Visit note: desk lamp for a furniture retailer's own range

The customer wants a mains desk lamp with a cone-shaped shade on a swinging arm. It is for home desks, where the user moves the light several times a day between reading, writing and screen work. They expect to sell 3,000 a year.

**What it must do**
- Reach: the middle of the light at least 230 mm in front of the stand's centre.
- Height: the shade's lower edge goes down to 120 mm above the desk and up to 380 mm.
- Aim: at least 50° to the left and to the right.
- It stays where it is left. One hand at the head moves it, with 10 N at most and without lifting the stand.
- It stands on a 6° slope in any position, as the luminaire standard asks.

**Limits**
- Footprint on the desk: 170 mm across at most.
- Mass with cord: 2.5 kg at most.
- Plain black outside. No cord may show along the arm.

**What it must take**
- An E14 LED globe bulb, 4 W, 45 mm across and 80 mm long. The bulb must not stand out of the shade, and needs 20 mm of air round its globe.
- 230 V, class II, dry rooms. A 2 m round two-core cord, 2 × 0.75 mm², with a flat European plug and a switch in the cord. The cord's anchorage must hold a 60 N pull.

**Money**
Works cost of €45 or less, packed. The customer pays no tooling, so we can spend about €6,000 on it in all.

**Who makes it**
A metal lighting workshop that does assembly and electrical testing, welding and brazing, tube bending, turning, milling and painting. Its regular suppliers do plate and sheet cutting, pressing, metal spinning, die and sand casting, plastic moulding, plating, springs and lamp fittings.

The designer's answer:

**What the desk asks of the lamp**

1. **The hand is the hard load case.** The lamp stands loose on the desk, so the force that moves the head must stay below the force that tips the stand. Friction must hold the head's weight, yet every bit of friction adds to the hand's push. The 6° slope is mild beside this.

**Balancing the head**

2. **One straight arm, partly balanced, held by friction.** The head comes to about 0.24 kg, 258 mm ahead of the pivot. With the arm level, the head gives 0.24 × 9.81 × 0.258 = 0.61 N·m and the tube 0.12. A 0.53 kg counterweight centred 97 mm behind the pivot takes off 0.50, which leaves 0.23 N·m. The worst is 0.30 with the arm about 40° up, since the head hangs below the arm.
   - *Full balance* needs 0.73 / (9.81 × 0.097) = 0.77 kg on the tail. That brings the lamp to 2.6 kg, over the limit. Thinning the base to pay for it removes weight where it steadies the lamp best.
   - *No counterweight* leaves 0.73 N·m. With friction at 1.5 times that, raising takes (1.10 + 0.73) / 0.258 = 7.1 N, but the stand lifts at 6.3 N.
   - *A 0.14 kg counterweight* leaves 0.63 N·m at worst and asks for 0.94 of friction. On a base of Ø150 × 9, lifting the head at its neck with the arm at 65° then takes 12.6 N, but the stand lifts at 10.6 N. A push square to the arm takes 5.3 N, and tips the stand at 3.3.
   - *A sprung, jointed arm* balances better but needs more joints, each with its own turned pieces. The cost aim rules it out.

3. **Base Ø168 × 6, steel S235, 1.04 kg.** It tips about the rubber pad's edge, 83 mm out. Without its cord the lamp weighs 22.2 N, so lifting at the head tips it at (22.2 × 0.083 + 0.23) / (0.258 + 0.083) = 6.1 N. Raising the level arm takes (0.50 + 0.23) / 0.258 = 2.8 N.
   - *Lifted at its neck with the arm at 65°*, where the imbalance is 0.28 N·m, the head takes (0.50 + 0.28) / 0.109 = 7.2 N. The stand lifts at (1.84 + 0.28) / (0.109 + 0.083) = 11.0 N.
   - *Pushed square to the arm at 65°*, it takes 0.78 / 0.258 = 3.0 N. The stand lifts at 2.12 / (0.258 + 0.339 × sin 65° + 0.083 × cos 65°) = 3.5 N. A Ø150 base of the same weight would lift at 3.2.

4. **Stem and travel.** The stem ends 300 mm above the base and the pivot sits 339 mm above the desk. With the arm level, the shade's edge is at 185 mm. Reaching 120 mm takes about 12° below level, and 380 mm takes about 52° above. I set the stops at −15° and +65°.

**A pivot that needs no knob**

5. **Constant friction.** A clamp knob would need a second hand. A solid spindle on the moving hub passes through a 3.5 mm web in the fixed hub, with a nylon washer on each side. A disc spring flattened by 0.14 mm presses with about 126 N. Two faces at 7.9 mm mean radius, with an assumed friction of 0.25, hold 2 × 0.25 × 126 × 0.0079 = 0.50 N·m, 1.6 times the worst imbalance.

6. **The nut must not creep.** A washer keyed on two flats of the spindle turns with it, so arm movement hardly reaches the nut. Its 0.1 mm of play gives about 2° of lash. A 3 mm dowel in a curved slot ends the travel.

7. **The arm passes beside the spindle.** The Ø11 tube goes straight through the moving hub, 14.5 mm from the stem's axis, so the cord has a clear Ø7 way past the pivot.

**Aiming the shade without showing the cord**

8. **The head turns about the arm's axis.** A fork and pin would leave the cores bare across the gap. Instead a hollow Ø7.95 neck turns in the arm's reamed Ø8 end. The cores run through its Ø5 bore and bend into the cone's tip on a radius of 6 mm at their centre line.

9. **Its friction comes from a split spring bush** on the neck's Ø6.7 journal. I estimate 0.43 N·m. The shade pulls with 0.24 × 9.81 × 0.085 × sin 60° = 0.17 N·m.

10. **Two M2.5 screws hold the head in.** Their ends run in blind slots across the neck. The front slot stops the turn at 60° each way, so the cores cannot be wrung off. The wall between slot and bore is only 0.4 mm, so the neck is 42CrMo4.

**A light shade round a given bulb**

11. **Steel sheet, 0.4 mm, Ø176 at the mouth.** It weighs about 0.17 kg. At 0.8 mm it would add another 0.17 kg, or 0.43 N·m at the pivot. The bulb ends 31 mm inside the mouth, with about 30 mm of air round the globe. A rounded rim with a turned-in lip meets the hand.

12. **A solid tip carries everything.** Its hollow M10 × 1 stud takes the shade, a seat, a nut and the lampholder. The same thin nut serves at the pivot.

**Making 3,000 a year on €6,000 of tooling**

Press tools and casting dies do not fit that sum, so the shapes come from bar, tube, plate and a spinning mandrel.

| Piece | Material | Process and what it asks |
|---|---|---|
| Base | S235 | laser cut from 8 mm plate, faced on both sides to 6 |
| Collar | S235 | turned; no knife edge at the rim |
| Stem, arm | S355 tube | sawn, threaded; the arm is reamed and tapped after brazing |
| Stem neck, hubs | S355 | turned, hubs also milled; a steel that brazes |
| Cone tip, swivel neck | S355, 42CrMo4 | turned, milled, silver brazed together |
| Counterweight, shade seat | 11SMnPb30 | turned; neither is brazed |
| Hub cap | aluminium 6061 | turned |
| Shade | DC01 | spun on a split mandrel that the lip lets out |
| Friction bush, keyed washer | stainless 301 | laser cut; the bush is then curled |
| Pad | EPDM | steel-rule die |

Outer steel pieces and the aluminium cap are powder coated, after any brazing, with threads and fits masked. The shade is white inside.

**Bought:** lampholder, bulb, cord with plug, cord switch, cord grip, heat-shrink sleeve, nylon washers, disc spring, dowel, M10 × 1 nuts, toothed washers and screws.

**Order of assembly**

1. Braze the stem neck into the fixed hub, the arm into the moving hub, and the swivel neck into the tip. Ream and tap the arm's end. Coat.
2. Grease the neck and push on the bush. Clamp the shade with seat, toothed washer and nut, then screw on the holder's cap over a second toothed washer.
3. Fit the dowel, counterweight and cord grip. Push the neck into the arm and tighten both stop screws.
4. Feed the sleeved cores through to the shade's mouth and wire the holder there. Draw the cord back, snap the holder in and tighten the grip.
5. Screw base, collar and stem together from below. Stick on the pad. Screw in the stem neck with threadlocker.
6. Join the hubs with washers, spring and nut. Set the slipping torque to 0.50 N·m, lock the nut and fit the cap.
7. Fit the bulb. Test insulation, light, drift and tipping.

**Check against the brief**

| Target | Verdict |
|---|---|
| Reach 230 mm | met with the arm level: 258 mm; with the shade straight, still about 233 mm at the 120 mm height and 237 at 380; beyond these the bulb's centre comes in to about 223 mm at the lower stop and 200 mm at the upper |
| Shade edge 120 to 380 mm | met: about 102 to 429 mm |
| Aim 50° each way | met: 60° |
| Stays where left | to be tested: 1.6 times the load at the pivot and 2.5 at the swivel, on assumed friction |
| 10 N, stand not lifting | 10 N met by the sums under 3, with the pivot set to 0.50 N·m: 7.2 N at most; the margin against lifting is thin with the arm fully raised, and gone near 60° of aim: missed there until the bush grips less, see below |
| 6° slope | met: centre of mass at worst about 18 mm out and 170 mm up, so (83 − 18) / 170 gives 21° |
| Footprint 170 mm | met: 168 mm |
| Mass 2.5 kg | met: about 2.4 kg with cord |
| Bulb inside, 20 mm of air | met: about 30 mm |
| Plain black outside, no cord along the arm | met: black paint, black plastic or blackened steel outside; the cord runs inside the arm |
| 2 m cord, flat plug, cord switch | met for 2 m in all, bought to these ratings; about 0.44 m of it lies inside the lamp, so the customer must be asked whether 2 m has to be free, which takes a longer cord |
| Cord holds 60 N | to be tested: the grip's screw dents the sheath by 0.8 mm |
| Class II | to be tested; sheath or sleeve covers the cores wherever they pass metal |
| €45 and €6,000 tooling | not costed; served by stock bar, tube and plate, the spun shade, and bought fittings; pieces, packing and tooling must be priced before release |

**Where it is weak.** With the arm fully raised, the stand has little in hand. A push flat back at the head's neck takes 0.78 / 0.234 = 3.3 N, and the stand lifts at 2.12 / 0.573 = 3.7 N. Turning the shade aside from straight, by the middle of its mouth, takes 0.43 / 0.153 = 2.8 N, and the stand lifts at about 3.3; near 60° of aim the two meet, which misses the brief. The bush must be curled for a lighter grip: 0.30 N·m would still hold 1.7 times the load, and turn there at (0.30 + 0.07) / 0.153 = 2.4 N. Less friction at the pivot would ease the push back, but would eat into the holding margin as the washers wear. That margin is small too: the disc spring is pressed only lightly, so its force falls with wear. Once the washers have lost about 0.06 mm the arm may drift, and the nut must be set again under the cap. A second disc spring in series would double that allowance, with the cap's plug shortened to clear it; a wear test must show before release whether one spring lasts.

design.py (build123d, millimetres) builds the pieces and their assembly, and ends with product, the parts list, where each made piece names the folder of its shop programs. Its other words: bodies: what moves as one, the first standing still; joins: how the copies of a body hold; joints: a tree, each at 0 in the pose drawn; holds_by: the pair that keeps a setting, or hand, or load; stops: copies that meet at the end of a range; cables: drawn only; order: each copy with the way it comes from, and how far; show: about six seconds of the product at work; yearly: how many are made in a year; spec: the ratings, loads, sizes and flows of such a product.

FILE: design.py
"""Counterweighted desk lamp with a swivelling cone shade, E14, 4 W."""
import math

from build123d import *


# Tube and threads
STEM_D, ARM_D = 10, 11
STEM_BORE, ARM_BORE = 5, 7
THREAD_D, PITCH = 10, 1  # lamp thread M10 x 1
THREAD_CORE = THREAD_D - PITCH
THREAD_CLEAR = 10.4  # holes that pass the lamp thread
RUN_OUT = 1.5  # of a thread, and the counterbore that covers it
BRAZE_PLAY = 0.1
KNURL_L = 3  # a straight knurl fills that play, and holds neck and arm in their hubs in the furnace
EDGE = 0.5  # chamfer of outer edges
BURR = 0.3  # chamfer of bores and small edges
DRILL_POINT = 140

# Base and stem
BASE_D, BASE_T = 168, 6
PAD_D, PAD_BORE, PAD_T = 166, 142, 1  # a ring that grips the desk and leaves the base screw free
COLLAR_D, COLLAR_TOP_D, COLLAR_H, COLLAR_RIM = 38, 12, 11, 0.5
COLLAR_SEAT, COLLAR_FLOOR = 10.2, 5  # the stem stands on this floor
STEM_H = 300  # above the base
STEM_THREAD_D, STEM_TAP, STEM_CLEAR = 6, 14, 6.6  # M6 in both ends
SPIGOT_L = 10  # screwed into the stem's top
BASE_SINK = 14  # for the base screw
BASE_TOP = PAD_T + BASE_T
STEM_L = STEM_H - COLLAR_FLOOR

# Pivot: z runs along its axis, from the stem's centre toward the cap
PIVOT_Z = 339
HUB_D = 30
HUB_T, HUB_GAP = 14, 0.5  # each half, and between them
HUB_SOCKET = 3  # depth of the stem neck's seat
PIVOT_BORE, SPINDLE_D = 10.5, 10.44
SPINDLE_L, SPINDLE_FLATS, FLATS_L = 14, 8.5, 7
WEB_T, WELL_D, WASHER_SEAT_D = 3.5, 21, 20.5
WASHER_D, WASHER_BORE, WASHER_T = 20, 10.5, 2  # nylon washer M10
KEYED_D, KEYED_T, KEYED_PLAY, FLATS_PLAY = 20.4, 1, 0.3, 0.1
DISC_D, DISC_BORE, DISC_T, DISC_H = 20, 10.2, 0.5, 1.15  # DIN 2093 C 20
DISC_PRELOAD = 0.14  # about 126 N; the nut is set by the slipping torque, 0.50 N m
PIN_D, PIN_L = 3, 10  # ISO 8734 dowel
PIN_R, PIN_OUT, PIN_PILOT_D, PIN_PILOT_L = 12, 3, 2.7, 8.5
SLOT_W, SLOT_DEPTH = 4, 3
CAP_T, CAP_PLUG, CAP_BORE = 2.5, 4.5, 18
CAP_THREAD_D, CAP_RELIEF_D, WELL_THREAD = 22, 22.4, 6.5  # M22 x 1
ARM_ANGLE = 40
ARM_LOW, ARM_HIGH = -15, 65
ARM_Y = HUB_T + HUB_GAP
SPINDLE_THREAD = FLATS_L - RUN_OUT
HUB_FACE = -HUB_T / 2 - HUB_GAP  # of the moving hub
WEB_BACK = HUB_FACE + WASHER_T
WEB_FRONT = WEB_BACK + WEB_T
KEYED_Z = WEB_FRONT + WASHER_T
STEM_NECK_L = PIVOT_Z - HUB_D / 2 + HUB_SOCKET - BASE_TOP - STEM_H
SLOT_INSET = math.degrees((SLOT_W - PIN_D) / 2 / PIN_R)
SLOT_FROM, SLOT_TO = 90 - ARM_HIGH + SLOT_INSET, 90 - ARM_LOW - SLOT_INSET

# Arm and counterweight
ARM_FRONT = 245  # pivot to the tube's front end
WEIGHT_FROM, WEIGHT_L, WEIGHT_D, WEIGHT_CHAMFER = 46, 103, 30, 2
TAIL_IN, WEIGHT_TAP, WEIGHT_DRILL = 12, 15, 19
GRIP_SEAT, GRIP_SEAT_L, GRIP_TAP = 11.2, 12.5, 22
GRIP_HOLE, GRIP_SCREW_BACK = 5, 5  # the grip's screw stands in this hole, and keeps the grip from turning
GRIP_SCREW_TURN = 33  # below the side
CORD_D, CORE_D, CORD_DENT = 4.3, 1.6, 0.8  # slim lamp cord 2 x 0.75, FEP cores in a PVC sheath
ARM_L = ARM_FRONT + WEIGHT_FROM + TAIL_IN
TAIL_THREAD = TAIL_IN - RUN_OUT

# Swivel
SWIVEL_BORE, NECK_D = 8, 7.95
NECK_OUT = 13  # shade's axis to the arm's end
NECK_IN, NECK_BORE, NECK_BEND = 31, 5, 6  # the cores' way, and its bend toward the holder
SWIVEL_PILOT, SWIVEL_REAM = 7.8, 34
JOURNAL_D, JOURNAL_FROM, JOURNAL_LEAD = 6.7, 10, 1  # greased, under the friction bush
BUSH_T, BUSH_L, BUSH_WRAP, BUSH_HOLE = 0.6, 20, 320, 2.6
BUSH_FREE = 13  # degrees: free, it is 0.3 under the journal; it holds 0.43 N m against the shade's 0.17
STOP_AT, BUSH_AT = 6.5, 14  # the two screws, from the arm's end
SCREW_D, SCREW_PITCH, SCREW_L, SCREW_HEAD_D, SCREW_HEAD_H = 2.5, 0.45, 2.5, 3.5, 1.5  # DIN 920; heads seat on the arm
NECK_SLOT_W, NECK_SLOT_FLOOR = 2.7, 2.9  # blind slots, in which the screws' ends run free
NECK_SLOT_SWEEP, CUTTER_D = 45, 8  # of the keyseat cutter, each way
SWIVEL = 60  # each way
SWIVEL_ANGLE = 12
NECK_L = NECK_OUT + NECK_IN
NECK_SLOT_END = SWIVEL - math.degrees((NECK_SLOT_W - SCREW_D) / NECK_D)  # centre of each round end
NECK_SLOTS = (NECK_OUT + STOP_AT, NECK_SLOT_SWEEP), (NECK_OUT + BUSH_AT, SWIVEL)

# Shade: z runs from the cone's point toward its mouth
CONE_HALF, SHADE_H, RIM_R, LIP_W = 28.7, 163, 2, 4
LIP_LEAN = 15  # into the shade, so that a hand meets the rounded rim and not the edge
SHADE_T, SHADE_BEND, SHADE_HOLE = 0.4, 1.2, 10.2  # a light wall, for the arm's balance
TIP_H, TIP_NOSE_R, NECK_DROP = 15, 1, 9.5
TIP_STUD, TIP_THREAD, TIP_BORE, TIP_BORE_END = 19.5, 16, 6.3, 9  # the bore meets the saddle flush
SEAT_H, SEAT_GAP, SEAT_CHAMFER = 5, 0.15, 1
SLEEVE_BORE, SLEEVE_T, SLEEVE_LAP = 3.3, 0.45, 15  # shrunk on the cores and the sheath's end
SLEEVE_L = 190  # to the sheath: the cores draw out to the shade's mouth for wiring
SLEEVE_PAST = 4  # the tip's stud, into the holder
SLOPE = math.tan(math.radians(CONE_HALF))
SEAT_Z = TIP_H + SHADE_T
NOSE_Z = TIP_NOSE_R / math.sin(math.radians(CONE_HALF))  # centre of the rounded point
NOSE_END = NOSE_Z - TIP_NOSE_R * math.sin(math.radians(CONE_HALF))

# Bought parts
BASE_SCREW_L, BASE_SCREW_HEAD, BASE_SCREW_KEY = 20, 13.44, 4  # ISO 10642 M6
GRIP_D, GRIP_H, GRIP_BORE, GRIP_THREAD_D, GRIP_THREAD = 11, 13, 5.6, 8, 7  # lamp thread M8 x 1
GRIP_SCREW_D, GRIP_SCREW_PITCH, GRIP_SCREW_L, GRIP_SCREW_Z = 4, 0.7, 6, 7.2
NUT_AF, NUT_T = 14, 3  # thin lamp nut M10 x 1
LOCK_D, LOCK_T = 18, 0.9  # DIN 6797 J toothed washer
HOLDER_H, HOLDER_D, HOLDER_CAP_H, HOLDER_SKIRT, HOLDER_ENTRY = 53, 31, 26, 28, 10
HOLDER_CAP_BORE, HOOK_L, HOOK_T, HOOK_BARB, HOOK_H, HOOK_ARC = 26, 9, 1, 0.5, 2, 20
E14_D, E14_PITCH, HOLDER_CONTACT = 14, 2.82, 27  # E14 screw, IEC 60061
TERMINAL_X, TERMINAL_Z, TERMINAL_D = 7.3, 19, 3
BULB_D, BULB_L, BULB_SEAM = 45, 80, 46  # G45
BULB_WIDE = BULB_L - BULB_D / 2
BULB_CAP_L, BULB_NECK = 21, 17.5
SWITCH_L, SWITCH_W, SWITCH_H, SWITCH_END, SWITCH_ENTRY, SWITCH_ENTRY_D = 68, 27, 19, 13, 9, 5
ROCKER_L, ROCKER_W, ROCKER_Z, ROCKER_TILT = 17, 10, 15.6, 8
PLUG_W, PLUG_H, PLUG_FLAT, PLUG_BODY, PLUG_SLEEVE = 35.3, 13.7, 26.1, 34, 18  # CEE 7/16
PLUG_PIN_D, PLUG_PIN_L, PLUG_PINS_APART = 4, 19, 18.6
SWITCH_AT, PLUG_AT = (310, 90), (310, 260)  # on the desk

UP = (Align.CENTER, Align.CENTER, Align.MIN)
DOWN = (Align.CENTER, Align.CENTER, Align.MAX)


def point(d):
    """Height of the cone that a drill leaves."""
    return d / 2 / math.tan(math.radians(DRILL_POINT / 2))


def rims(part, d):
    """The circular edges of one diameter, from the bottom up."""
    circles = part.edges().filter_by(GeomType.CIRCLE)
    return circles.filter_by(lambda e: abs(e.radius - d / 2) < 0.001).sort_by(Axis.Z)


def cone_r(z, inset=0):
    """Radius of the shade's cone, or of one that lies by inset within it."""
    return z * SLOPE - inset / math.cos(math.radians(CONE_HALF))


def make_base():
    with BuildPart() as base:
        Cylinder(BASE_D / 2, BASE_T, align=UP)
        chamfer(rims(base, BASE_D), EDGE)
        with Locations(Plane.YX):
            CounterSinkHole(STEM_CLEAR / 2, BASE_SINK / 2, counter_sink_angle=90)
    return base.part


def make_pad():
    with BuildPart() as pad:
        Cylinder(PAD_D / 2, PAD_T, align=UP)
        Hole(PAD_BORE / 2)
    return pad.part


def make_collar():
    with BuildPart() as collar:
        with BuildSketch(Plane.XZ):
            Polygon((0, 0), (COLLAR_D / 2, 0), (COLLAR_D / 2, COLLAR_RIM), (COLLAR_TOP_D / 2, COLLAR_H),
                    (0, COLLAR_H), align=None)
        revolve(axis=Axis.Z)
        with Locations((0, 0, COLLAR_H)):
            CounterBoreHole(STEM_CLEAR / 2, COLLAR_SEAT / 2, COLLAR_H - COLLAR_FLOOR)
    return collar.part


def make_stem():
    with BuildPart() as stem:
        Cylinder(STEM_D / 2, STEM_L, align=UP)
        Hole(STEM_BORE / 2)
        with Locations(Plane.YX, Plane.XY.offset(STEM_L)):
            CounterBoreHole(STEM_THREAD_D / 2, STEM_CLEAR / 2, RUN_OUT, STEM_TAP)
    return stem.part


def make_stem_neck():
    with BuildPart() as neck:
        Cylinder(STEM_D / 2, STEM_NECK_L, align=UP)
        chamfer(rims(neck, STEM_D), BURR)
        Cylinder(STEM_THREAD_D / 2, SPIGOT_L, align=DOWN)
        chamfer(rims(neck, STEM_THREAD_D)[0], EDGE)
    return neck.part


def make_fixed_hub():
    with BuildPart() as hub:
        Cylinder(HUB_D / 2, HUB_T)
        chamfer(rims(hub, HUB_D), BURR)
        Hole(PIVOT_BORE / 2)
        with Locations((0, 0, WEB_FRONT)):  # well for the spring and nut
            Cylinder(WELL_D / 2, HUB_T, align=UP, mode=Mode.SUBTRACT)
        with Locations((0, 0, HUB_T / 2)):  # the cap unscrews, so that the nut can be set again
            CounterBoreHole(CAP_THREAD_D / 2, CAP_RELIEF_D / 2, RUN_OUT, WELL_THREAD)
        with Locations((0, 0, WEB_BACK)):
            Cylinder(WASHER_SEAT_D / 2, HUB_T, align=DOWN, mode=Mode.SUBTRACT)
        with BuildSketch(Plane.XY.offset(-HUB_T / 2)):  # its ends stop the arm
            SlotArc(CenterArc((0, 0), PIN_R, SLOT_FROM, SLOT_TO - SLOT_FROM, mode=Mode.PRIVATE), SLOT_W)
        extrude(amount=SLOT_DEPTH, mode=Mode.SUBTRACT)
        with Locations(Plane.XZ.offset(HUB_D / 2)):
            Hole((STEM_D + BRAZE_PLAY) / 2, HUB_SOCKET)
    return hub.part


def make_moving_hub():
    with BuildPart() as hub:
        Cylinder(HUB_D / 2, HUB_T, align=DOWN)
        chamfer(rims(hub, HUB_D), BURR)
        Cylinder(SPINDLE_D / 2, SPINDLE_L - FLATS_L, align=UP)
        Cylinder(THREAD_D / 2, SPINDLE_L, align=UP)
        chamfer(rims(hub, THREAD_D)[-1], EDGE)
        with BuildSketch(Plane.XY.offset(SPINDLE_L)):  # two flats drive the keyed washer
            Circle(SPINDLE_D)
            Rectangle(2 * SPINDLE_D, SPINDLE_FLATS, mode=Mode.SUBTRACT)
        extrude(amount=-FLATS_L, mode=Mode.SUBTRACT)
        with Locations((0, PIN_R, 0)):  # the pin is shut in between this step and the slot's floor
            CounterBoreHole(PIN_PILOT_D / 2, PIN_D / 2, PIN_L - PIN_OUT, PIN_PILOT_L)
        with Locations(Location((0, 0, -HUB_T / 2), (0, 90, 0))):
            Hole((ARM_D + BRAZE_PLAY) / 2)
    return hub.part


def make_keyed_washer():
    with BuildPart() as washer:
        with BuildSketch():
            Circle(KEYED_D / 2)
        extrude(amount=KEYED_T)
        with BuildSketch():
            Circle((THREAD_D + KEYED_PLAY) / 2)
            Rectangle(KEYED_D, SPINDLE_FLATS + FLATS_PLAY, mode=Mode.INTERSECT)
        extrude(amount=KEYED_T, mode=Mode.SUBTRACT)
    return washer.part


def make_hub_cap():
    with BuildPart() as cap:
        Cylinder(HUB_D / 2, CAP_T, align=UP)
        chamfer(rims(cap, HUB_D)[-1], EDGE)
        Cylinder(CAP_THREAD_D / 2, CAP_PLUG, align=DOWN)
        chamfer(rims(cap, CAP_THREAD_D)[0], EDGE)
        Cylinder(CAP_BORE / 2, CAP_PLUG, align=DOWN, mode=Mode.SUBTRACT)
    return cap.part


def make_arm():
    """From the front end along z; the screws lie toward +x."""
    with BuildPart() as arm:
        Cylinder(ARM_D / 2, ARM_L - TAIL_IN, align=UP)
        chamfer(rims(arm, ARM_D)[0], BURR)
        with Locations((0, 0, ARM_L)):  # the counterweight screws on up to the shoulder
            Cylinder(THREAD_D / 2, TAIL_IN, align=DOWN)
        chamfer(rims(arm, THREAD_D)[-1], EDGE)
        Hole(ARM_BORE / 2)
        Cylinder(SWIVEL_BORE / 2, SWIVEL_REAM, align=UP, mode=Mode.SUBTRACT)
        with Locations((0, 0, SWIVEL_REAM)):
            Cone(SWIVEL_PILOT / 2, ARM_BORE / 2, BURR, align=UP, mode=Mode.SUBTRACT)
        chamfer(rims(arm, ARM_BORE)[-1], BURR)
        with BuildSketch(Plane.YZ):  # tapped after brazing, square to the spindle
            with Locations((0, STOP_AT), (0, BUSH_AT)):
                Circle(SCREW_D / 2)
        extrude(amount=ARM_D, mode=Mode.SUBTRACT)
    return arm.part


def make_counterweight():
    """From the front end along z; the grip screw lies toward +x."""
    with BuildPart() as weight:
        Cylinder(WEIGHT_D / 2, WEIGHT_L, align=UP)
        chamfer(rims(weight, WEIGHT_D)[0], WEIGHT_CHAMFER)
        chamfer(rims(weight, WEIGHT_D)[-1], BURR)
        with BuildSketch(Plane.XZ):  # the arm's thread, the cord's way and the grip's seat
            Polygon((0, 0), (THREAD_CLEAR / 2, 0), (THREAD_CLEAR / 2, RUN_OUT), (THREAD_D / 2, RUN_OUT),
                    (THREAD_D / 2, WEIGHT_TAP), (THREAD_CORE / 2, WEIGHT_TAP), (THREAD_CORE / 2, WEIGHT_DRILL),
                    (ARM_BORE / 2, WEIGHT_DRILL + point(THREAD_CORE - ARM_BORE)),
                    (ARM_BORE / 2, WEIGHT_L - GRIP_TAP), (GRIP_THREAD_D / 2, WEIGHT_L - GRIP_TAP),
                    (GRIP_THREAD_D / 2, WEIGHT_L - GRIP_SEAT_L), (GRIP_SEAT / 2, WEIGHT_L - GRIP_SEAT_L),
                    (GRIP_SEAT / 2, WEIGHT_L), (0, WEIGHT_L), align=None)
        revolve(axis=Axis.Z, mode=Mode.SUBTRACT)
        with BuildSketch(Plane.YZ):
            with Locations((0, WEIGHT_L - GRIP_SCREW_BACK)):
                Circle(GRIP_HOLE / 2)
        extrude(amount=WEIGHT_D, mode=Mode.SUBTRACT)
    return weight.part


def make_swivel_neck():
    """From the shade's axis along z; bend and slots lie toward +x."""
    with BuildPart() as neck:
        Cylinder(NECK_D / 2, NECK_OUT + JOURNAL_FROM, align=UP)
        Cylinder(JOURNAL_D / 2, NECK_L - JOURNAL_LEAD, align=UP)
        with Locations((0, 0, NECK_L)):  # this cone spreads the bush
            Cone(JOURNAL_D / 2, JOURNAL_D / 2 - BURR, JOURNAL_LEAD, align=DOWN)
        Hole(NECK_BORE / 2)
        chamfer(rims(neck, NECK_BORE)[-1], BURR)
        with BuildSketch(Plane.XY.offset(NECK_BEND)):  # the cores turn down over this rounded saddle
            Circle(NECK_BORE / 2)
        revolve(axis=Axis((NECK_BEND, 0, NECK_BEND), (0, -1, 0)), revolution_arc=90, mode=Mode.SUBTRACT)
        with BuildSketch(Plane.XZ):
            Rectangle(NECK_BEND, NECK_BEND, align=Align.MIN)
            with Locations((NECK_BEND, NECK_BEND)):
                Circle(NECK_BEND, mode=Mode.SUBTRACT)
        extrude(amount=NECK_BORE / 2, both=True, mode=Mode.SUBTRACT)
        for z, sweep_angle in NECK_SLOTS:  # both hold the head in the arm
            with BuildSketch(Plane.XY.offset(z)):
                SlotArc(CenterArc((0, 0), NECK_SLOT_FLOOR + CUTTER_D / 2, -sweep_angle, 2 * sweep_angle,
                                  mode=Mode.PRIVATE), CUTTER_D)
            extrude(amount=NECK_SLOT_W / 2, both=True, mode=Mode.SUBTRACT)
        for side in (-1, 1):  # the front screw beds in these round ends
            with BuildSketch(Plane.YZ.rotated((0, 0, side * NECK_SLOT_END)).offset(NECK_SLOT_FLOOR)):
                with Locations((0, NECK_OUT + STOP_AT)):
                    Circle(NECK_SLOT_W / 2)
            extrude(amount=NECK_D, mode=Mode.SUBTRACT)
    return neck.part


def make_friction_bush():
    """A split spring that grips the neck's journal; the rear screw stands in its hole."""
    with BuildPart() as bush:
        with BuildSketch(Plane.XZ.rotated((0, 0, -BUSH_WRAP / 2))):
            with Locations((JOURNAL_D / 2, 0)):
                Rectangle(BUSH_T, BUSH_L, align=Align.MIN)
        revolve(axis=Axis.Z, revolution_arc=BUSH_WRAP)
        with BuildSketch(Plane.YZ):
            with Locations((0, BUSH_AT - JOURNAL_FROM)):
                Circle(BUSH_HOLE / 2)
        extrude(amount=JOURNAL_D, mode=Mode.SUBTRACT)
    return bush.part


def make_cone_tip():
    with BuildPart() as tip:
        with BuildSketch(Plane.XZ):
            with BuildLine():
                nose = CenterArc((0, NOSE_Z), TIP_NOSE_R, -90, 90 - CONE_HALF)
                Polyline(nose @ 1, (cone_r(TIP_H), TIP_H), (THREAD_D / 2, TIP_H), (THREAD_D / 2, TIP_H + TIP_STUD),
                         (TIP_BORE / 2, TIP_H + TIP_STUD), (TIP_BORE / 2, TIP_BORE_END),
                         (0, TIP_BORE_END - point(TIP_BORE)), nose @ 0)
            make_face()
        revolve(axis=Axis.Z)
        chamfer(rims(tip, THREAD_D)[-1], EDGE)
        chamfer(rims(tip, TIP_BORE)[-1], BURR)
        with BuildSketch(Plane.YZ):  # the neck's socket
            with Locations((0, NECK_DROP)):
                Circle(SWIVEL_BORE / 2)
        extrude(amount=TIP_H, mode=Mode.SUBTRACT)
    return tip.part


def shade_line(inset):
    """The shade's section from its hole to its turned-in lip, by inset within the outside."""
    bend, outside = TIP_H + SHADE_T + SHADE_BEND, SHADE_T + SHADE_BEND
    with BuildLine():
        corner = CenterArc((cone_r(bend, outside), bend), outside - inset, -90, 90 - CONE_HALF)
        rim = CenterArc((cone_r(SHADE_H - RIM_R, RIM_R), SHADE_H - RIM_R), RIM_R - inset, -CONE_HALF,
                        CONE_HALF + 90 + LIP_LEAN)
        flat = Line((SHADE_HOLE / 2, TIP_H + inset), corner @ 0)
        wall = Line(corner @ 1, rim @ 0)
        lip = PolarLine(rim @ 1, LIP_W, 180 + LIP_LEAN)
    return [flat, corner, wall, rim, lip]


def make_shade():
    outside, inside = shade_line(0), shade_line(SHADE_T)
    with BuildPart() as shade:
        with BuildSketch(Plane.XZ):
            with BuildLine():
                add(outside + inside)
                Line(outside[0] @ 0, inside[0] @ 0)
                Line(outside[-1] @ 1, inside[-1] @ 1)
            make_face()
        revolve(axis=Axis.Z)
    return shade.part


def make_shade_seat():
    """Backs the shade's small end, and lifts the nut to where a socket fits."""
    inset = SHADE_T + SEAT_GAP
    with BuildPart() as seat:
        with BuildSketch(Plane.XZ):
            Polygon((0, 0), (cone_r(SEAT_Z, inset) - SEAT_CHAMFER, 0),
                    (cone_r(SEAT_Z + SEAT_CHAMFER, inset), SEAT_CHAMFER),
                    (cone_r(SEAT_Z + SEAT_H - EDGE, inset), SEAT_H - EDGE),
                    (cone_r(SEAT_Z + SEAT_H - EDGE, inset), SEAT_H), (0, SEAT_H), align=None)
        revolve(axis=Axis.Z)
        Hole(THREAD_CLEAR / 2)
    return seat.part

# Bought parts
def make_base_screw():
    with BuildPart() as screw:
        Cone(0, BASE_SCREW_HEAD / 2, BASE_SCREW_HEAD / 2, align=DOWN)
        Cylinder(STEM_THREAD_D / 2, BASE_SCREW_L, align=DOWN)
        chamfer(rims(screw, STEM_THREAD_D)[0], EDGE)
        with BuildSketch():
            RegularPolygon(BASE_SCREW_KEY / 2, 6, major_radius=False)
        extrude(amount=-0.6 * BASE_SCREW_KEY, mode=Mode.SUBTRACT)
    return screw.part


def make_lamp_nut():
    with BuildPart() as nut:
        with BuildSketch():
            RegularPolygon(NUT_AF / 2, 6, major_radius=False)
        extrude(amount=NUT_T)
        Hole(THREAD_D / 2)
    return nut.part


def make_lock_washer():
    with BuildPart() as washer:
        with BuildSketch():
            Circle(LOCK_D / 2)
            Circle(WASHER_BORE / 2, mode=Mode.SUBTRACT)
            with PolarLocations(WASHER_BORE / 2, 9):
                Rectangle(3, 1.6, mode=Mode.SUBTRACT)
        extrude(amount=LOCK_T)
    return washer.part

def make_friction_washer():
    with BuildPart() as washer:
        Cylinder(WASHER_D / 2, WASHER_T, align=UP)
        Hole(WASHER_BORE / 2)
    return washer.part


def make_disc_spring():
    with BuildPart() as disc:  # at its free height: the nut flattens it by the preload
        with BuildSketch(Plane.XZ):
            Polygon((DISC_D / 2, 0), (DISC_D / 2, DISC_T), (DISC_BORE / 2, DISC_H),
                    (DISC_BORE / 2, DISC_H - DISC_T), align=None)
        revolve(axis=Axis.Z)
    return disc.part


def make_stop_pin():
    with BuildPart() as pin:
        with Locations((0, 0, EDGE)):
            Cylinder(PIN_D / 2, PIN_L - EDGE, align=UP)
        fillet(rims(pin, PIN_D)[-1], 0.08 * PIN_D)
        Cone(PIN_D / 2 - EDGE * math.tan(math.radians(15)), PIN_D / 2, EDGE, align=UP)
    return pin.part


def make_stop_screw():
    with BuildPart() as screw:
        Cylinder(SCREW_HEAD_D / 2, SCREW_HEAD_H, align=UP)
        fillet(rims(screw, SCREW_HEAD_D)[-1], BURR)
        Cylinder(SCREW_D / 2, SCREW_L, align=DOWN)
        chamfer(rims(screw, SCREW_D)[0], BURR)
        with Locations((0, 0, SCREW_HEAD_H)):
            Box(0.6, SCREW_HEAD_D, SCREW_HEAD_H / 2, align=DOWN, mode=Mode.SUBTRACT)
    return screw.part


def make_cord_grip():
    """From its shoulder; the screw lies toward +x."""
    with BuildPart() as grip:
        Cylinder(GRIP_D / 2, GRIP_H, align=UP)
        chamfer(rims(grip, GRIP_D)[-1], 1.2)
        Cylinder(GRIP_THREAD_D / 2, GRIP_THREAD, align=DOWN)
        chamfer(rims(grip, GRIP_THREAD_D)[0], EDGE)
        Hole(GRIP_BORE / 2)
        chamfer(rims(grip, GRIP_BORE)[-1], EDGE)
        with BuildSketch(Plane.YZ):
            with Locations((0, GRIP_SCREW_Z)):
                Circle(GRIP_SCREW_D / 2)
        extrude(amount=GRIP_D, mode=Mode.SUBTRACT)
    return grip.part


def make_grip_screw():
    with BuildPart() as screw:
        Cylinder(GRIP_SCREW_D / 2, GRIP_SCREW_L, align=DOWN)
        chamfer(rims(screw, GRIP_SCREW_D), BURR)
        Box(GRIP_SCREW_D, 0.8, 1.2, align=DOWN, mode=Mode.SUBTRACT)
    return screw.part


def make_wire_sleeve():
    with BuildPart() as sleeve:
        with BuildLine(Plane.XZ):
            FilletPolyline((SLEEVE_L, NECK_DROP), (0, NECK_DROP), (0, TIP_H + TIP_STUD + SLEEVE_PAST),
                           radius=NECK_BEND)
        with BuildSketch(Plane.YZ.offset(SLEEVE_L)):
            with Locations((0, NECK_DROP)):
                Circle(SLEEVE_BORE / 2 + SLEEVE_T)
                Circle(SLEEVE_BORE / 2, mode=Mode.SUBTRACT)
        sweep()
        with Locations(Location((SLEEVE_L, 0, NECK_DROP), (0, 90, 0))):  # over the end of the sheath
            Cylinder(CORD_D / 2 + SLEEVE_T, SLEEVE_LAP, align=UP)
            with Locations((0, 0, SLEEVE_T)):
                Cylinder(CORD_D / 2, SLEEVE_LAP, align=UP, mode=Mode.SUBTRACT)
            Cylinder(SLEEVE_BORE / 2, SLEEVE_T, align=UP, mode=Mode.SUBTRACT)
    return sleeve.part


def make_holder_contacts():
    """Centre contact and screw shell, each with its terminal."""
    with BuildPart() as contacts:
        with Locations((0, 0, HOLDER_CONTACT + 2.5)):
            Cylinder(E14_D / 2 + 0.45, 15.5, align=UP)
        with Locations((0, 0, TERMINAL_Z), (TERMINAL_X, 0, TERMINAL_Z)):
            Cylinder(TERMINAL_D / 2, HOLDER_CONTACT - TERMINAL_Z - 1, align=UP)
        with Locations((TERMINAL_X, 0, TERMINAL_Z)):
            Box(0.4, 2, HOLDER_CONTACT + 4 - TERMINAL_Z, align=UP)
        with Locations((0, 0, HOLDER_CONTACT)):
            Cylinder(E14_D / 2, HOLDER_H, align=UP, mode=Mode.SUBTRACT)
            Cylinder(3.5, 1.5, align=DOWN)
    return contacts.part


def holder_hooks():
    """Two arms of the holder, which catch in its cap and keep it from turning."""
    r, z = HOLDER_CAP_BORE / 2, HOLDER_CAP_H - HOOK_L
    with BuildPart() as hooks:
        for angle in (90, 270):
            with BuildSketch(Plane.XZ.rotated((0, 0, angle - HOOK_ARC / 2))):
                Polygon((r - HOOK_T, z), (r, z), (r + HOOK_BARB, z + HOOK_H), (r, z + HOOK_H), (r, HOLDER_CAP_H),
                        (r - HOOK_T, HOLDER_CAP_H), align=None)
            revolve(axis=Axis.Z, revolution_arc=HOOK_ARC)
    return hooks.part


def make_holder_cap():
    r, z = HOLDER_CAP_BORE / 2, HOLDER_CAP_H - HOOK_L
    with BuildPart() as cap:
        with BuildSketch(Plane.XZ):
            with BuildLine():
                Polyline((HOLDER_D / 2, 14), (HOLDER_D / 2, HOLDER_CAP_H), (r, HOLDER_CAP_H), (r, 15),
                         (THREAD_D / 2, HOLDER_ENTRY), (THREAD_D / 2, 0), (8, 0), (8, 7))
                RadiusArc((8, 7), (HOLDER_D / 2, 14), -14)
            make_face()
        revolve(axis=Axis.Z)
        with Locations((0, 0, z)):  # windows for the hooks
            Box(r * math.radians(HOOK_ARC) + BURR, HOLDER_D, HOOK_H, align=UP, mode=Mode.SUBTRACT)
    return cap.part


def make_holder_body():
    with BuildPart() as body:
        with BuildSketch(Plane.XZ):
            Polygon((HOLDER_SKIRT / 2, HOLDER_CAP_H), (HOLDER_SKIRT / 2, HOLDER_H), (11, HOLDER_H), (11, HOLDER_H - 8),
                    (E14_D / 2 + 0.5, HOLDER_H - 8), (E14_D / 2 + 0.5, HOLDER_CONTACT - 1.5),
                    (0, HOLDER_CONTACT - 1.5), (0, TERMINAL_Z + 2), (11, TERMINAL_Z + 2), (11, HOLDER_CAP_H),
                    align=None)
        revolve(axis=Axis.Z)
        add(holder_hooks())
        add(make_holder_contacts(), mode=Mode.SUBTRACT)
    return body.part


def make_bulb_cap():
    r = E14_D / 2
    with BuildPart() as cap:
        with BuildSketch(Plane.XZ):
            Polygon((0, 0), (2, 0), (2.8, 1.2), (3.5, 1.2), (5.5, 4), (r, 6), (r, BULB_CAP_L), (0, BULB_CAP_L),
                    align=None)
        revolve(axis=Axis.Z)
    return cap.part


def make_bulb_housing():
    rim = math.sqrt((BULB_D / 2) ** 2 - (BULB_WIDE - BULB_SEAM) ** 2)
    with BuildPart() as housing:
        with BuildSketch(Plane.XZ):
            with BuildLine():
                side = Spline((BULB_NECK / 2, BULB_CAP_L + 2), (rim, BULB_SEAM), tangents=((0.1, 1), (0.6, 1)))
                Polyline(side @ 0, (BULB_NECK / 2, BULB_CAP_L), (0, BULB_CAP_L), (0, BULB_SEAM), side @ 1)
            make_face()
        revolve(axis=Axis.Z)
    return housing.part


def make_bulb_globe():
    with BuildPart() as globe:
        with Locations((0, 0, BULB_WIDE)):
            Sphere(BULB_D / 2)
            Sphere(BULB_D / 2 - 1.2, mode=Mode.SUBTRACT)
        split(bisect_by=Plane.XY.offset(BULB_SEAM))
    return globe.part


def switch_shell(keep):
    with BuildPart() as shell:
        with BuildSketch():
            Rectangle(0.5 * SWITCH_L, SWITCH_W)
            Rectangle(SWITCH_L, SWITCH_END)
            make_hull()
            fillet([v for v in vertices() if abs(v.X) < 0.4 * SWITCH_L], 0.2 * SWITCH_L)
        extrude(amount=SWITCH_H)
        with BuildSketch(Plane.XZ):
            with Locations((0, SWITCH_H / 2)):
                Rectangle(0.6 * SWITCH_L, SWITCH_H)
                Rectangle(SWITCH_L, SWITCH_END)
            make_hull()
        extrude(amount=SWITCH_W, both=True, mode=Mode.INTERSECT)
        fillet(shell.edges(), 2.5)
        for side in (-1, 1):
            with Locations(Location((side * SWITCH_L / 2, 0, SWITCH_H / 2), (0, side * 90, 0))):
                Hole(SWITCH_ENTRY_D / 2, SWITCH_ENTRY)
        split(bisect_by=Plane.XY.offset(SWITCH_H / 2), keep=keep)
    return shell.part


def make_switch_base():
    return switch_shell(Keep.BOTTOM)


def make_switch_cover():
    with BuildPart() as cover:
        add(switch_shell(Keep.TOP))
        with Locations((0, 0, SWITCH_H)):
            Box(ROCKER_L + 0.5, ROCKER_W + 0.4, SWITCH_H - 1, mode=Mode.SUBTRACT)
        with Locations(Location((0, 0, ROCKER_Z), (90, 0, 0))):
            Cylinder(1.05, ROCKER_W + 2.4, mode=Mode.SUBTRACT)
    return cover.part


def make_switch_rocker():
    r = ROCKER_L / 2
    with BuildPart() as rocker:
        with BuildSketch(Plane.XZ):
            with Locations(Location((0, ROCKER_Z, 0), (0, 0, ROCKER_TILT))):
                Circle(r)
                Polygon((-r, -1.5), (r, -1.5), (r, 5), (0, 4), (-r, 5), align=None, mode=Mode.INTERSECT)
        extrude(amount=ROCKER_W / 2, both=True)
        with Locations(Location((0, 0, ROCKER_Z), (90, 0, 0))):
            Cylinder(1, ROCKER_W + 2)
    return rocker.part


def plug_section(z, width, flat, height):
    w, f, h = width / 2 + 0.4, flat / 2, height / 2
    with BuildSketch(Plane.XY.offset(z)) as section:
        Polygon((-w, 0), (-f, -h), (f, -h), (w, 0), (f, h), (-f, h), align=None)
        fillet(section.vertices(), 2)
    return section.sketch


def make_plug():
    with BuildPart() as plug:
        extrude(plug_section(0, PLUG_W, PLUG_FLAT, PLUG_H), PLUG_BODY / 2)
        loft([plug_section(PLUG_BODY / 2, PLUG_W, PLUG_FLAT, PLUG_H), plug_section(PLUG_BODY, 17, 11, 10)])
        with GridLocations(PLUG_PINS_APART, 0, 2, 1):
            Cylinder(PLUG_PIN_D / 2, PLUG_PIN_L, align=DOWN)
        fillet(plug.edges().group_by(Axis.Z)[0], 1.4)
        with Locations((0, 0, PLUG_BODY)):
            Cone(CORD_D / 2 + 2, CORD_D / 2 + 1, PLUG_SLEEVE, align=UP)
    return plug.part


# Places
PIVOT = Pos(0, 0, PIVOT_Z) * Rot(90, 0, 0)
SPINDLE = PIVOT * Rot(0, 0, -ARM_ANGLE)
ARM = Pos(0, ARM_Y, PIVOT_Z) * Rot(0, 90 + ARM_ANGLE, 0)  # z toward the tail, x toward the underside
ARM_END = ARM * Pos(0, 0, -ARM_FRONT)
WEIGHT = ARM * Pos(0, 0, WEIGHT_FROM) * Rot(0, 0, GRIP_SCREW_TURN - 90)
GRIP = WEIGHT * Pos(0, 0, WEIGHT_L - GRIP_SCREW_BACK - GRIP_SCREW_Z)
GRIP_SCREW = GRIP * Pos(CORD_D - CORD_DENT - GRIP_BORE / 2 + GRIP_SCREW_L, 0, GRIP_SCREW_Z) * Rot(0, 90, 0)
STOP_SCREWS = [ARM_END * Pos(ARM_D / 2, 0, z) * Rot(0, 90, 0) for z in (STOP_AT, BUSH_AT)]
NECK = ARM_END * Pos(0, 0, -NECK_OUT) * Rot(0, 0, -SWIVEL_ANGLE)
CONE = NECK * Pos(-NECK_DROP, 0, 0) * Rot(0, 90, 180)
HOLDER = CONE * Pos(0, 0, SEAT_Z + SEAT_H + 2 * LOCK_T + NUT_T)
BULB = HOLDER * Pos(0, 0, HOLDER_CONTACT)
UNDER_BASE = Pos(0, 0, PAD_T + (BASE_SINK - BASE_SCREW_HEAD) / 2) * Rot(180, 0, 0)
SWITCH = Pos(*SWITCH_AT) * Rot(0, 0, 90)
PLUG = Pos(*PLUG_AT, PLUG_H / 2) * Rot(90, 0, 0)

if __name__ == "__main__":
    nut, lock_washer, friction_washer = make_lamp_nut(), make_lock_washer(), make_friction_washer()
    assembly = Compound(children=[
        Pos(0, 0, PAD_T) * make_base(),  # Base-1
        Pos(0, 0, 0) * make_pad(),  # Pad-1
        Pos(0, 0, BASE_TOP) * make_collar(),  # Collar-1
        Pos(0, 0, BASE_TOP + COLLAR_FLOOR) * make_stem(),  # Stem-1
        UNDER_BASE * make_base_screw(),  # Base screw-1
        Pos(0, 0, BASE_TOP + STEM_H) * make_stem_neck(),  # Stem neck-1
        PIVOT * make_fixed_hub(),  # Fixed hub-1
        PIVOT * Pos(0, 0, HUB_T / 2) * make_hub_cap(),  # Hub cap-1
        SPINDLE * Pos(0, 0, HUB_FACE) * make_moving_hub(),  # Moving hub-1
        SPINDLE * Pos(0, PIN_R, HUB_FACE + PIN_OUT - PIN_L) * make_stop_pin(),  # Stop pin-1
        SPINDLE * Pos(0, 0, HUB_FACE) * friction_washer,  # Friction washer-1
        SPINDLE * Pos(0, 0, WEB_FRONT) * friction_washer,  # Friction washer-2
        SPINDLE * Pos(0, 0, KEYED_Z) * make_keyed_washer(),  # Keyed washer-1
        SPINDLE * Pos(0, 0, KEYED_Z + KEYED_T) * make_disc_spring(),  # Disc spring-1
        SPINDLE * Pos(0, 0, KEYED_Z + KEYED_T + DISC_H - DISC_PRELOAD) * nut,  # Lamp nut-1
        ARM_END * make_arm(),  # Arm-1
        WEIGHT * make_counterweight(),  # Counterweight-1
        GRIP * make_cord_grip(),  # Cord grip-1
        GRIP_SCREW * make_grip_screw(),  # Grip screw-1
        *[place * make_stop_screw() for place in STOP_SCREWS],  # Stop screw
        ARM_END * Pos(0, 0, JOURNAL_FROM) * make_friction_bush(),  # Friction bush-1
        NECK * make_swivel_neck(),  # Swivel neck-1
        CONE * make_cone_tip(),  # Cone tip-1
        CONE * make_shade(),  # Shade-1
        CONE * Pos(0, 0, SEAT_Z) * make_shade_seat(),  # Shade seat-1
        CONE * Pos(0, 0, SEAT_Z + SEAT_H) * lock_washer,  # Lock washer-1
        CONE * Pos(0, 0, SEAT_Z + SEAT_H + LOCK_T) * nut,  # Lamp nut-2
        HOLDER * Pos(0, 0, -LOCK_T) * lock_washer,  # Lock washer-2
        CONE * make_wire_sleeve(),  # Wire sleeve-1
        HOLDER * make_holder_cap(),  # Lamp holder cap-1
        HOLDER * make_holder_body(),  # Lamp holder body-1
        HOLDER * make_holder_contacts(),  # Lamp holder contacts-1
        BULB * make_bulb_cap(),  # Bulb cap-1
        BULB * make_bulb_housing(),  # Bulb housing-1
        BULB * make_bulb_globe(),  # Bulb globe-1
        SWITCH * make_switch_base(),  # Cord switch base-1
        SWITCH * make_switch_cover(),  # Cord switch cover-1
        SWITCH * make_switch_rocker(),  # Cord switch rocker-1
        PLUG * make_plug(),  # Mains plug-1
    ])


def at(place, x=0, y=0, z=0):
    return list((place * Pos(x, y, z)).position)


def way(place, x=0, y=0, z=0):
    return list((place * Pos(x, y, z)).position - place.position)


def put(copies, direction=None, travel=None, **how):
    step = {"put": copies.split(", "), **how}
    return {**step, "from": direction, "travel": travel} if direction else step


def thread(male, d, start, end, pitch=PITCH):
    return {"male": male, "d": d, "pitch": pitch, "from": [0, 0, start], "to": [0, 0, end]}


def made(folder, material, finish="matt black paint", **more):
    return {"folder": folder, "material": material, "finish": finish, **more}


def bought(name, material, finish, grams, **more):
    return {"bought": name, "material": material, "finish": finish, "grams": grams, **more}


def core(side, terminal_x, colour):
    """One core, from the end of the cord's sheath to its terminal."""
    y = side * CORE_D / 2
    return {"d": CORE_D, "finish": f"{colour} plastic", "through": [
        ["arm", at(CONE, SLEEVE_L, y, NECK_DROP), way(CONE, x=-1)],
        ["head", at(CONE, NECK_BEND, y, NECK_DROP), way(CONE, x=-1)],
        ["head", at(CONE, 0, y, NECK_DROP + NECK_BEND), way(CONE, z=1)],
        ["head", at(HOLDER, 0, y, HOLDER_ENTRY), way(CONE, z=1)],
        ["head", at(HOLDER, terminal_x, 0, TERMINAL_Z), way(CONE, z=1)]]}


MILD, STRONG, FREE_CUTTING = "mild steel S235", "structural steel S355", "free-cutting steel 11SMnPb30"
ALLOY, SPRING = "alloy steel 42CrMo4", "stainless spring steel 301"
GRIP_NAME = "threaded cord grip M8 x 1, thread 7 mm, cord 4 to 5.4 mm, holds 60 N"
HOLDER_NAME = "snap-in E14 lamp holder with two screw terminals, 250 V 2 A"
BULB_NAME = "lamp bulb G45 E14, LED 4 W, 400 lm, 230 V"
SWITCH_NAME = "in-line cord switch, 2 A 250 V, single-pole, round cord"
ABOVE, BELOW, FRONT, BACK = [0, 0, 1], [0, 0, -1], [0, -1, 0], [0, 1, 0]
TAIL, NOSE, UNDERSIDE, MOUTH = way(ARM, z=1), way(ARM, z=-1), way(ARM, x=1), way(CONE, z=1)

product = {
    "name": "Counterweighted desk lamp with cone shade",
    "yearly": 3000,
    "pieces": {
        "Base": made("base", MILD),
        "Pad": made("pad", "rubber EPDM", "black rubber"),  # self-adhesive
        "Collar": made("collar", MILD),
        "Stem": made("stem", STRONG, threads=[thread(False, STEM_THREAD_D, RUN_OUT, STEM_TAP),
                                              thread(False, STEM_THREAD_D, STEM_L - RUN_OUT, STEM_L - STEM_TAP)]),
        "Stem neck": made("stem_neck", STRONG, threads=[thread(True, STEM_THREAD_D, -SPIGOT_L, -RUN_OUT)]),
        "Fixed hub": made("fixed_hub", STRONG,
                          threads=[thread(False, CAP_THREAD_D, HUB_T / 2 - RUN_OUT, HUB_T / 2 - WELL_THREAD)]),
        "Moving hub": made("moving_hub", STRONG,
                           threads=[thread(True, THREAD_D, SPINDLE_L, SPINDLE_L - SPINDLE_THREAD)]),
        "Keyed washer": made("keyed_washer", SPRING, "stainless steel"),
        "Hub cap": made("hub_cap", "aluminium 6061-T6", threads=[thread(True, CAP_THREAD_D, -CAP_PLUG, -RUN_OUT)]),
        "Arm": made("arm", STRONG, threads=[thread(True, THREAD_D, ARM_L, ARM_L - TAIL_THREAD), *[
            {"male": False, "d": SCREW_D, "pitch": SCREW_PITCH, "from": [ARM_D / 2, 0, z],
             "to": [SWIVEL_BORE / 2, 0, z]} for z in (STOP_AT, BUSH_AT)]]),
        "Counterweight": made("counterweight", FREE_CUTTING, threads=[
            thread(False, THREAD_D, RUN_OUT, WEIGHT_TAP),
            thread(False, GRIP_THREAD_D, WEIGHT_L - GRIP_SEAT_L, WEIGHT_L - GRIP_TAP)]),
        "Friction bush": made("friction_bush", SPRING, "stainless steel", flexible=True),
        "Swivel neck": made("swivel_neck", ALLOY),  # bar bought quenched and tempered; the journal is greased
        "Cone tip": made("cone_tip", STRONG,
                         threads=[thread(True, THREAD_D, TIP_H + TIP_STUD, TIP_H + TIP_STUD - TIP_THREAD)]),
        "Shade": made("shade", "steel DC01", inside="white paint"),
        "Shade seat": made("shade_seat", FREE_CUTTING, "zinc steel"),
        "Base screw": {"bought": "ISO10642 M6x20", "finish": "blackened steel"},
        "Lamp nut": bought("thin panel nut M10x1, hexagon 14, 3 thick, brass", "brass", "nickel", 2.5,
                           threads=[thread(False, THREAD_D, 0, NUT_T)]),
        "Lock washer": bought("toothed lock washer DIN 6797 J 10.5", "spring steel", "zinc steel", 1),
        "Friction washer": bought("plastic washer M10, 10.5 x 20 x 2, nylon", "pa66", "black nylon", 0.5),
        "Disc spring": bought("disc spring DIN 2093 C, 20 x 10.2 x 0.5, 254 N", "spring steel 51CrV4",
                              "phosphated, dark grey", 0.9, flexible=True),
        "Stop pin": bought("hardened dowel pin 3 m6 x 10, steel, ISO 8734", "hardened steel, 60 HRC",
                           "ground steel", 0.55),
        "Stop screw": bought("slotted screw with small head DIN 920 M2.5 x 2.5, with locking patch", "steel 8.8",
                             "blackened steel", 0.2, threads=[thread(True, SCREW_D, 0, -SCREW_L, SCREW_PITCH)]),
        "Cord grip": bought(GRIP_NAME, "pa6", "black plastic", 1.2, threads=[
            thread(True, GRIP_THREAD_D, 0, -GRIP_THREAD),
            {"male": False, "d": GRIP_SCREW_D, "pitch": GRIP_SCREW_PITCH, "from": [GRIP_D / 2, 0, GRIP_SCREW_Z],
             "to": [GRIP_BORE / 2, 0, GRIP_SCREW_Z]}]),
        "Grip screw": bought(GRIP_NAME, "pa6", "black plastic", 0.07,
                             threads=[thread(True, GRIP_SCREW_D, -GRIP_SCREW_L, 0, GRIP_SCREW_PITCH)]),

        # the cores' second insulation
        "Wire sleeve": bought("heat-shrink sleeving 4.8 / 2.4 x 230, 600 V, 125 C", "flexible polyolefin",
                              "black rubber", 1.4, flexible=True),
        "Lamp holder cap": bought("snap-on cap for an E14 holder, M10x1 entry", "pa66", "white plastic", 5,
                                  threads=[thread(False, THREAD_D, 0, HOLDER_ENTRY)]),
        "Lamp holder body": bought(HOLDER_NAME, "pbt, glass-filled", "white plastic", 10),
        "Lamp holder contacts": bought(HOLDER_NAME, "brass", "brass", 4,
                                       threads=[thread(False, E14_D, 45, 31, E14_PITCH)]),
        "Bulb cap": bought(BULB_NAME, "brass, nickel-plated", "nickel", 3,
                           threads=[thread(True, E14_D, 6, 19, E14_PITCH)]),
        "Bulb housing": bought(BULB_NAME, "pbt over aluminium", "white plastic", 9),
        "Bulb globe": bought(BULB_NAME, "pc", "opal white", 8),
        "Cord switch base": bought(SWITCH_NAME, "pc", "black plastic", 9),
        "Cord switch cover": bought(SWITCH_NAME, "pc", "black plastic", 5.6),
        "Cord switch rocker": bought(SWITCH_NAME, "pc", "black plastic", 1.7),

        # its weight includes the whole cord
        "Mains plug": bought("European flat mains plug 2.5 A, class II, 2 m round FEP/PVC cord 2 x 0.75 mm2, 4.3 mm",
                             "pvc", "black plastic", 80),
    },
    "bodies": {
        "base": ["Base-1"],
        # the friction washers float, and may slip on either face
        "arm": ["Moving hub-1", "Stop pin-1", "Friction washer-1", "Friction washer-2", "Keyed washer-1",
                "Disc spring-1", "Lamp nut-1", "Arm-1", "Counterweight-1", "Cord grip-1", "Grip screw-1",
                "Stop screw-1", "Stop screw-2", "Friction bush-1"],
        "head": ["Swivel neck-1", "Cone tip-1", "Shade-1", "Shade seat-1", "Lock washer-1", "Lamp nut-2",
                 "Lock washer-2", "Wire sleeve-1", "Lamp holder cap-1", "Lamp holder body-1",
                 "Lamp holder contacts-1", "Bulb cap-1", "Bulb housing-1", "Bulb globe-1"],
        "rocker": ["Cord switch rocker-1"],
    },
    "joins": [
        ["Pad-1", "Base-1", "glue"],
        ["Stem neck-1", "Fixed hub-1", "braze"],  # these two are pressed on to a stop, then copper brazed and coated
        ["Arm-1", "Moving hub-1", "braze"],
        # silver braze by torch, before coating; a rod through the stud lines up the neck's saddle
        ["Swivel neck-1", "Cone tip-1", "solder"],
        ["Lamp nut-1", "Moving hub-1", "glue"],  # these four are threadlocker, which a tool undoes
        ["Counterweight-1", "Arm-1", "glue"],
        ["Stem neck-1", "Stem-1", "glue"],
        ["Base screw-1", "Stem-1", "glue"],
        ["Lamp holder body-1", "Lamp holder cap-1", "snap"],
    ],
    "joints": [
        {"name": "lift", "type": "hinge", "on": "base", "moves": "arm", "at": at(PIVOT), "axis": BACK,
         "range": [ARM_LOW - ARM_ANGLE, ARM_HIGH - ARM_ANGLE], "holds_by": ["Friction washer-2", "Fixed hub-1"]},
        {"name": "swivel", "type": "hinge", "on": "arm", "moves": "head", "at": at(ARM_END), "axis": NOSE,
         "range": [-SWIVEL - SWIVEL_ANGLE, SWIVEL - SWIVEL_ANGLE], "holds_by": ["Friction bush-1", "Swivel neck-1"]},
        {"name": "switch", "type": "hinge", "on": "base", "moves": "rocker", "at": at(SWITCH, z=ROCKER_Z),
         "axis": way(SWITCH, y=1), "range": [0, 2 * ROCKER_TILT]},
    ],
    "stops": [
        *[{"joint": "lift", "at": end - ARM_ANGLE, "between": ["Stop pin-1", "Fixed hub-1"]}
          for end in (ARM_LOW, ARM_HIGH)],
        *[{"joint": "swivel", "at": end - SWIVEL_ANGLE, "between": ["Stop screw-1", "Swivel neck-1"]}
          for end in (-SWIVEL, SWIVEL)],
    ],
    # Class II: no earth. Sheath or sleeve covers the cores wherever they pass metal; the bulb's driver has the fuse.
    "cables": [
        {"d": CORD_D, "finish": "black rubber", "through": [
            ["base", at(PLUG, z=PLUG_BODY + PLUG_SLEEVE), FRONT],
            ["base", at(SWITCH, SWITCH_L / 2 - SWITCH_ENTRY, 0, SWITCH_H / 2), FRONT]]},
        {"d": CORD_D, "finish": "black rubber", "through": [
            ["base", at(SWITCH, SWITCH_ENTRY - SWITCH_L / 2, 0, SWITCH_H / 2), FRONT],
            ["base", at(SWITCH, -SWITCH_L / 2, 0, SWITCH_H / 2), FRONT],
            ["base", [265, ARM_Y, CORD_D / 2], [-1, 0, 0]],
            ["base", [220, ARM_Y, 10], [-1, 0, 0.5]],
            ["base", [152, ARM_Y, 80], [-0.5, 0, 1]],
            ["arm", [127, ARM_Y, 178], ABOVE],
            ["arm", [128, ARM_Y, 212], [-0.1, 0, 1]],
            ["arm", at(GRIP, z=GRIP_H), NOSE],
            ["arm", at(ARM), NOSE],
            ["arm", at(NECK, z=SLEEVE_L), NOSE]]},
        core(1, 0, "brown"),  # live, to the centre contact
        core(-1, TERMINAL_X, "blue"),  # neutral, to the shell
    ],
    # The holder's bare cap is screwed on first. The sleeved cores are drawn through to the shade's mouth, and wired
    # to the holder there; the cord is drawn back as the holder snaps into its cap, and is then clamped.
    "order": [
        {"group": "hub", "steps": [
            put("Stem neck-1"),
            put("Fixed hub-1", ABOVE, 10)]},
        {"group": "head", "steps": [
            put("Cone tip-1"),
            put("Swivel neck-1", TAIL, 15),
            put("Friction bush-1", TAIL, 20),
            put("Shade-1", MOUTH, 25),
            put("Shade seat-1", MOUTH, 150),
            put("Lock washer-1", MOUTH, 150),
            put("Lamp nut-2", MOUTH, 150),
            put("Lock washer-2", MOUTH, 150),
            put("Lamp holder cap-1", MOUTH, 150)]},
        {"group": "arm", "steps": [
            put("Moving hub-1"),
            put("Arm-1", NOSE, 80),
            put("Stop pin-1", FRONT, 20),
            put("Counterweight-1", TAIL, 20),
            put("Cord grip-1", TAIL, 25),
            put("@head", NOSE, 40),
            put("Stop screw-1, Stop screw-2", UNDERSIDE, 10),
            put("Wire sleeve-1", in_place="threaded"),
            put("Lamp holder body-1, Lamp holder contacts-1", MOUTH, 150),
            put("Grip screw-1", way(GRIP, x=1), 20),
            put("Friction washer-1", FRONT, 20)]},
        put("Base-1"),
        put("Collar-1", ABOVE, 15),
        put("Stem-1", ABOVE, 15),
        put("Base screw-1", BELOW, 30),
        put("Pad-1", BELOW, 10),
        put("@hub", ABOVE, 15),
        put("@arm", BACK, 25),
        put("Friction washer-2", FRONT, 15),
        put("Keyed washer-1", FRONT, 15),
        put("Disc spring-1", FRONT, 15),
        put("Lamp nut-1", FRONT, 15),
        put("Hub cap-1", FRONT, 10),
        put("Cord switch base-1, Cord switch cover-1, Cord switch rocker-1", ABOVE, 30),
        put("Mains plug-1", ABOVE, 30),
        put("Bulb cap-1, Bulb housing-1, Bulb globe-1", MOUTH, 120),
    ],
    "show": [
        {"move": {"switch": 2 * ROCKER_TILT}, "seconds": 0.4},
        {"light": True, "seconds": 0.6},
        {"move": {"lift": -35}, "seconds": 1.3},
        {"move": {"swivel": 45}, "seconds": 1},
        {"move": {"swivel": -50, "lift": 15}, "seconds": 1.7},
        {"move": {"swivel": 0, "lift": 0}, "seconds": 1},
    ],
    "spec": {"volts": 230, "watts": 4, "ip": 20, "grams": 2400, "size": [None, None, 510],
             "loads": [{"on": "Cord grip-1", "newtons": 60, "way": TAIL}]},
}
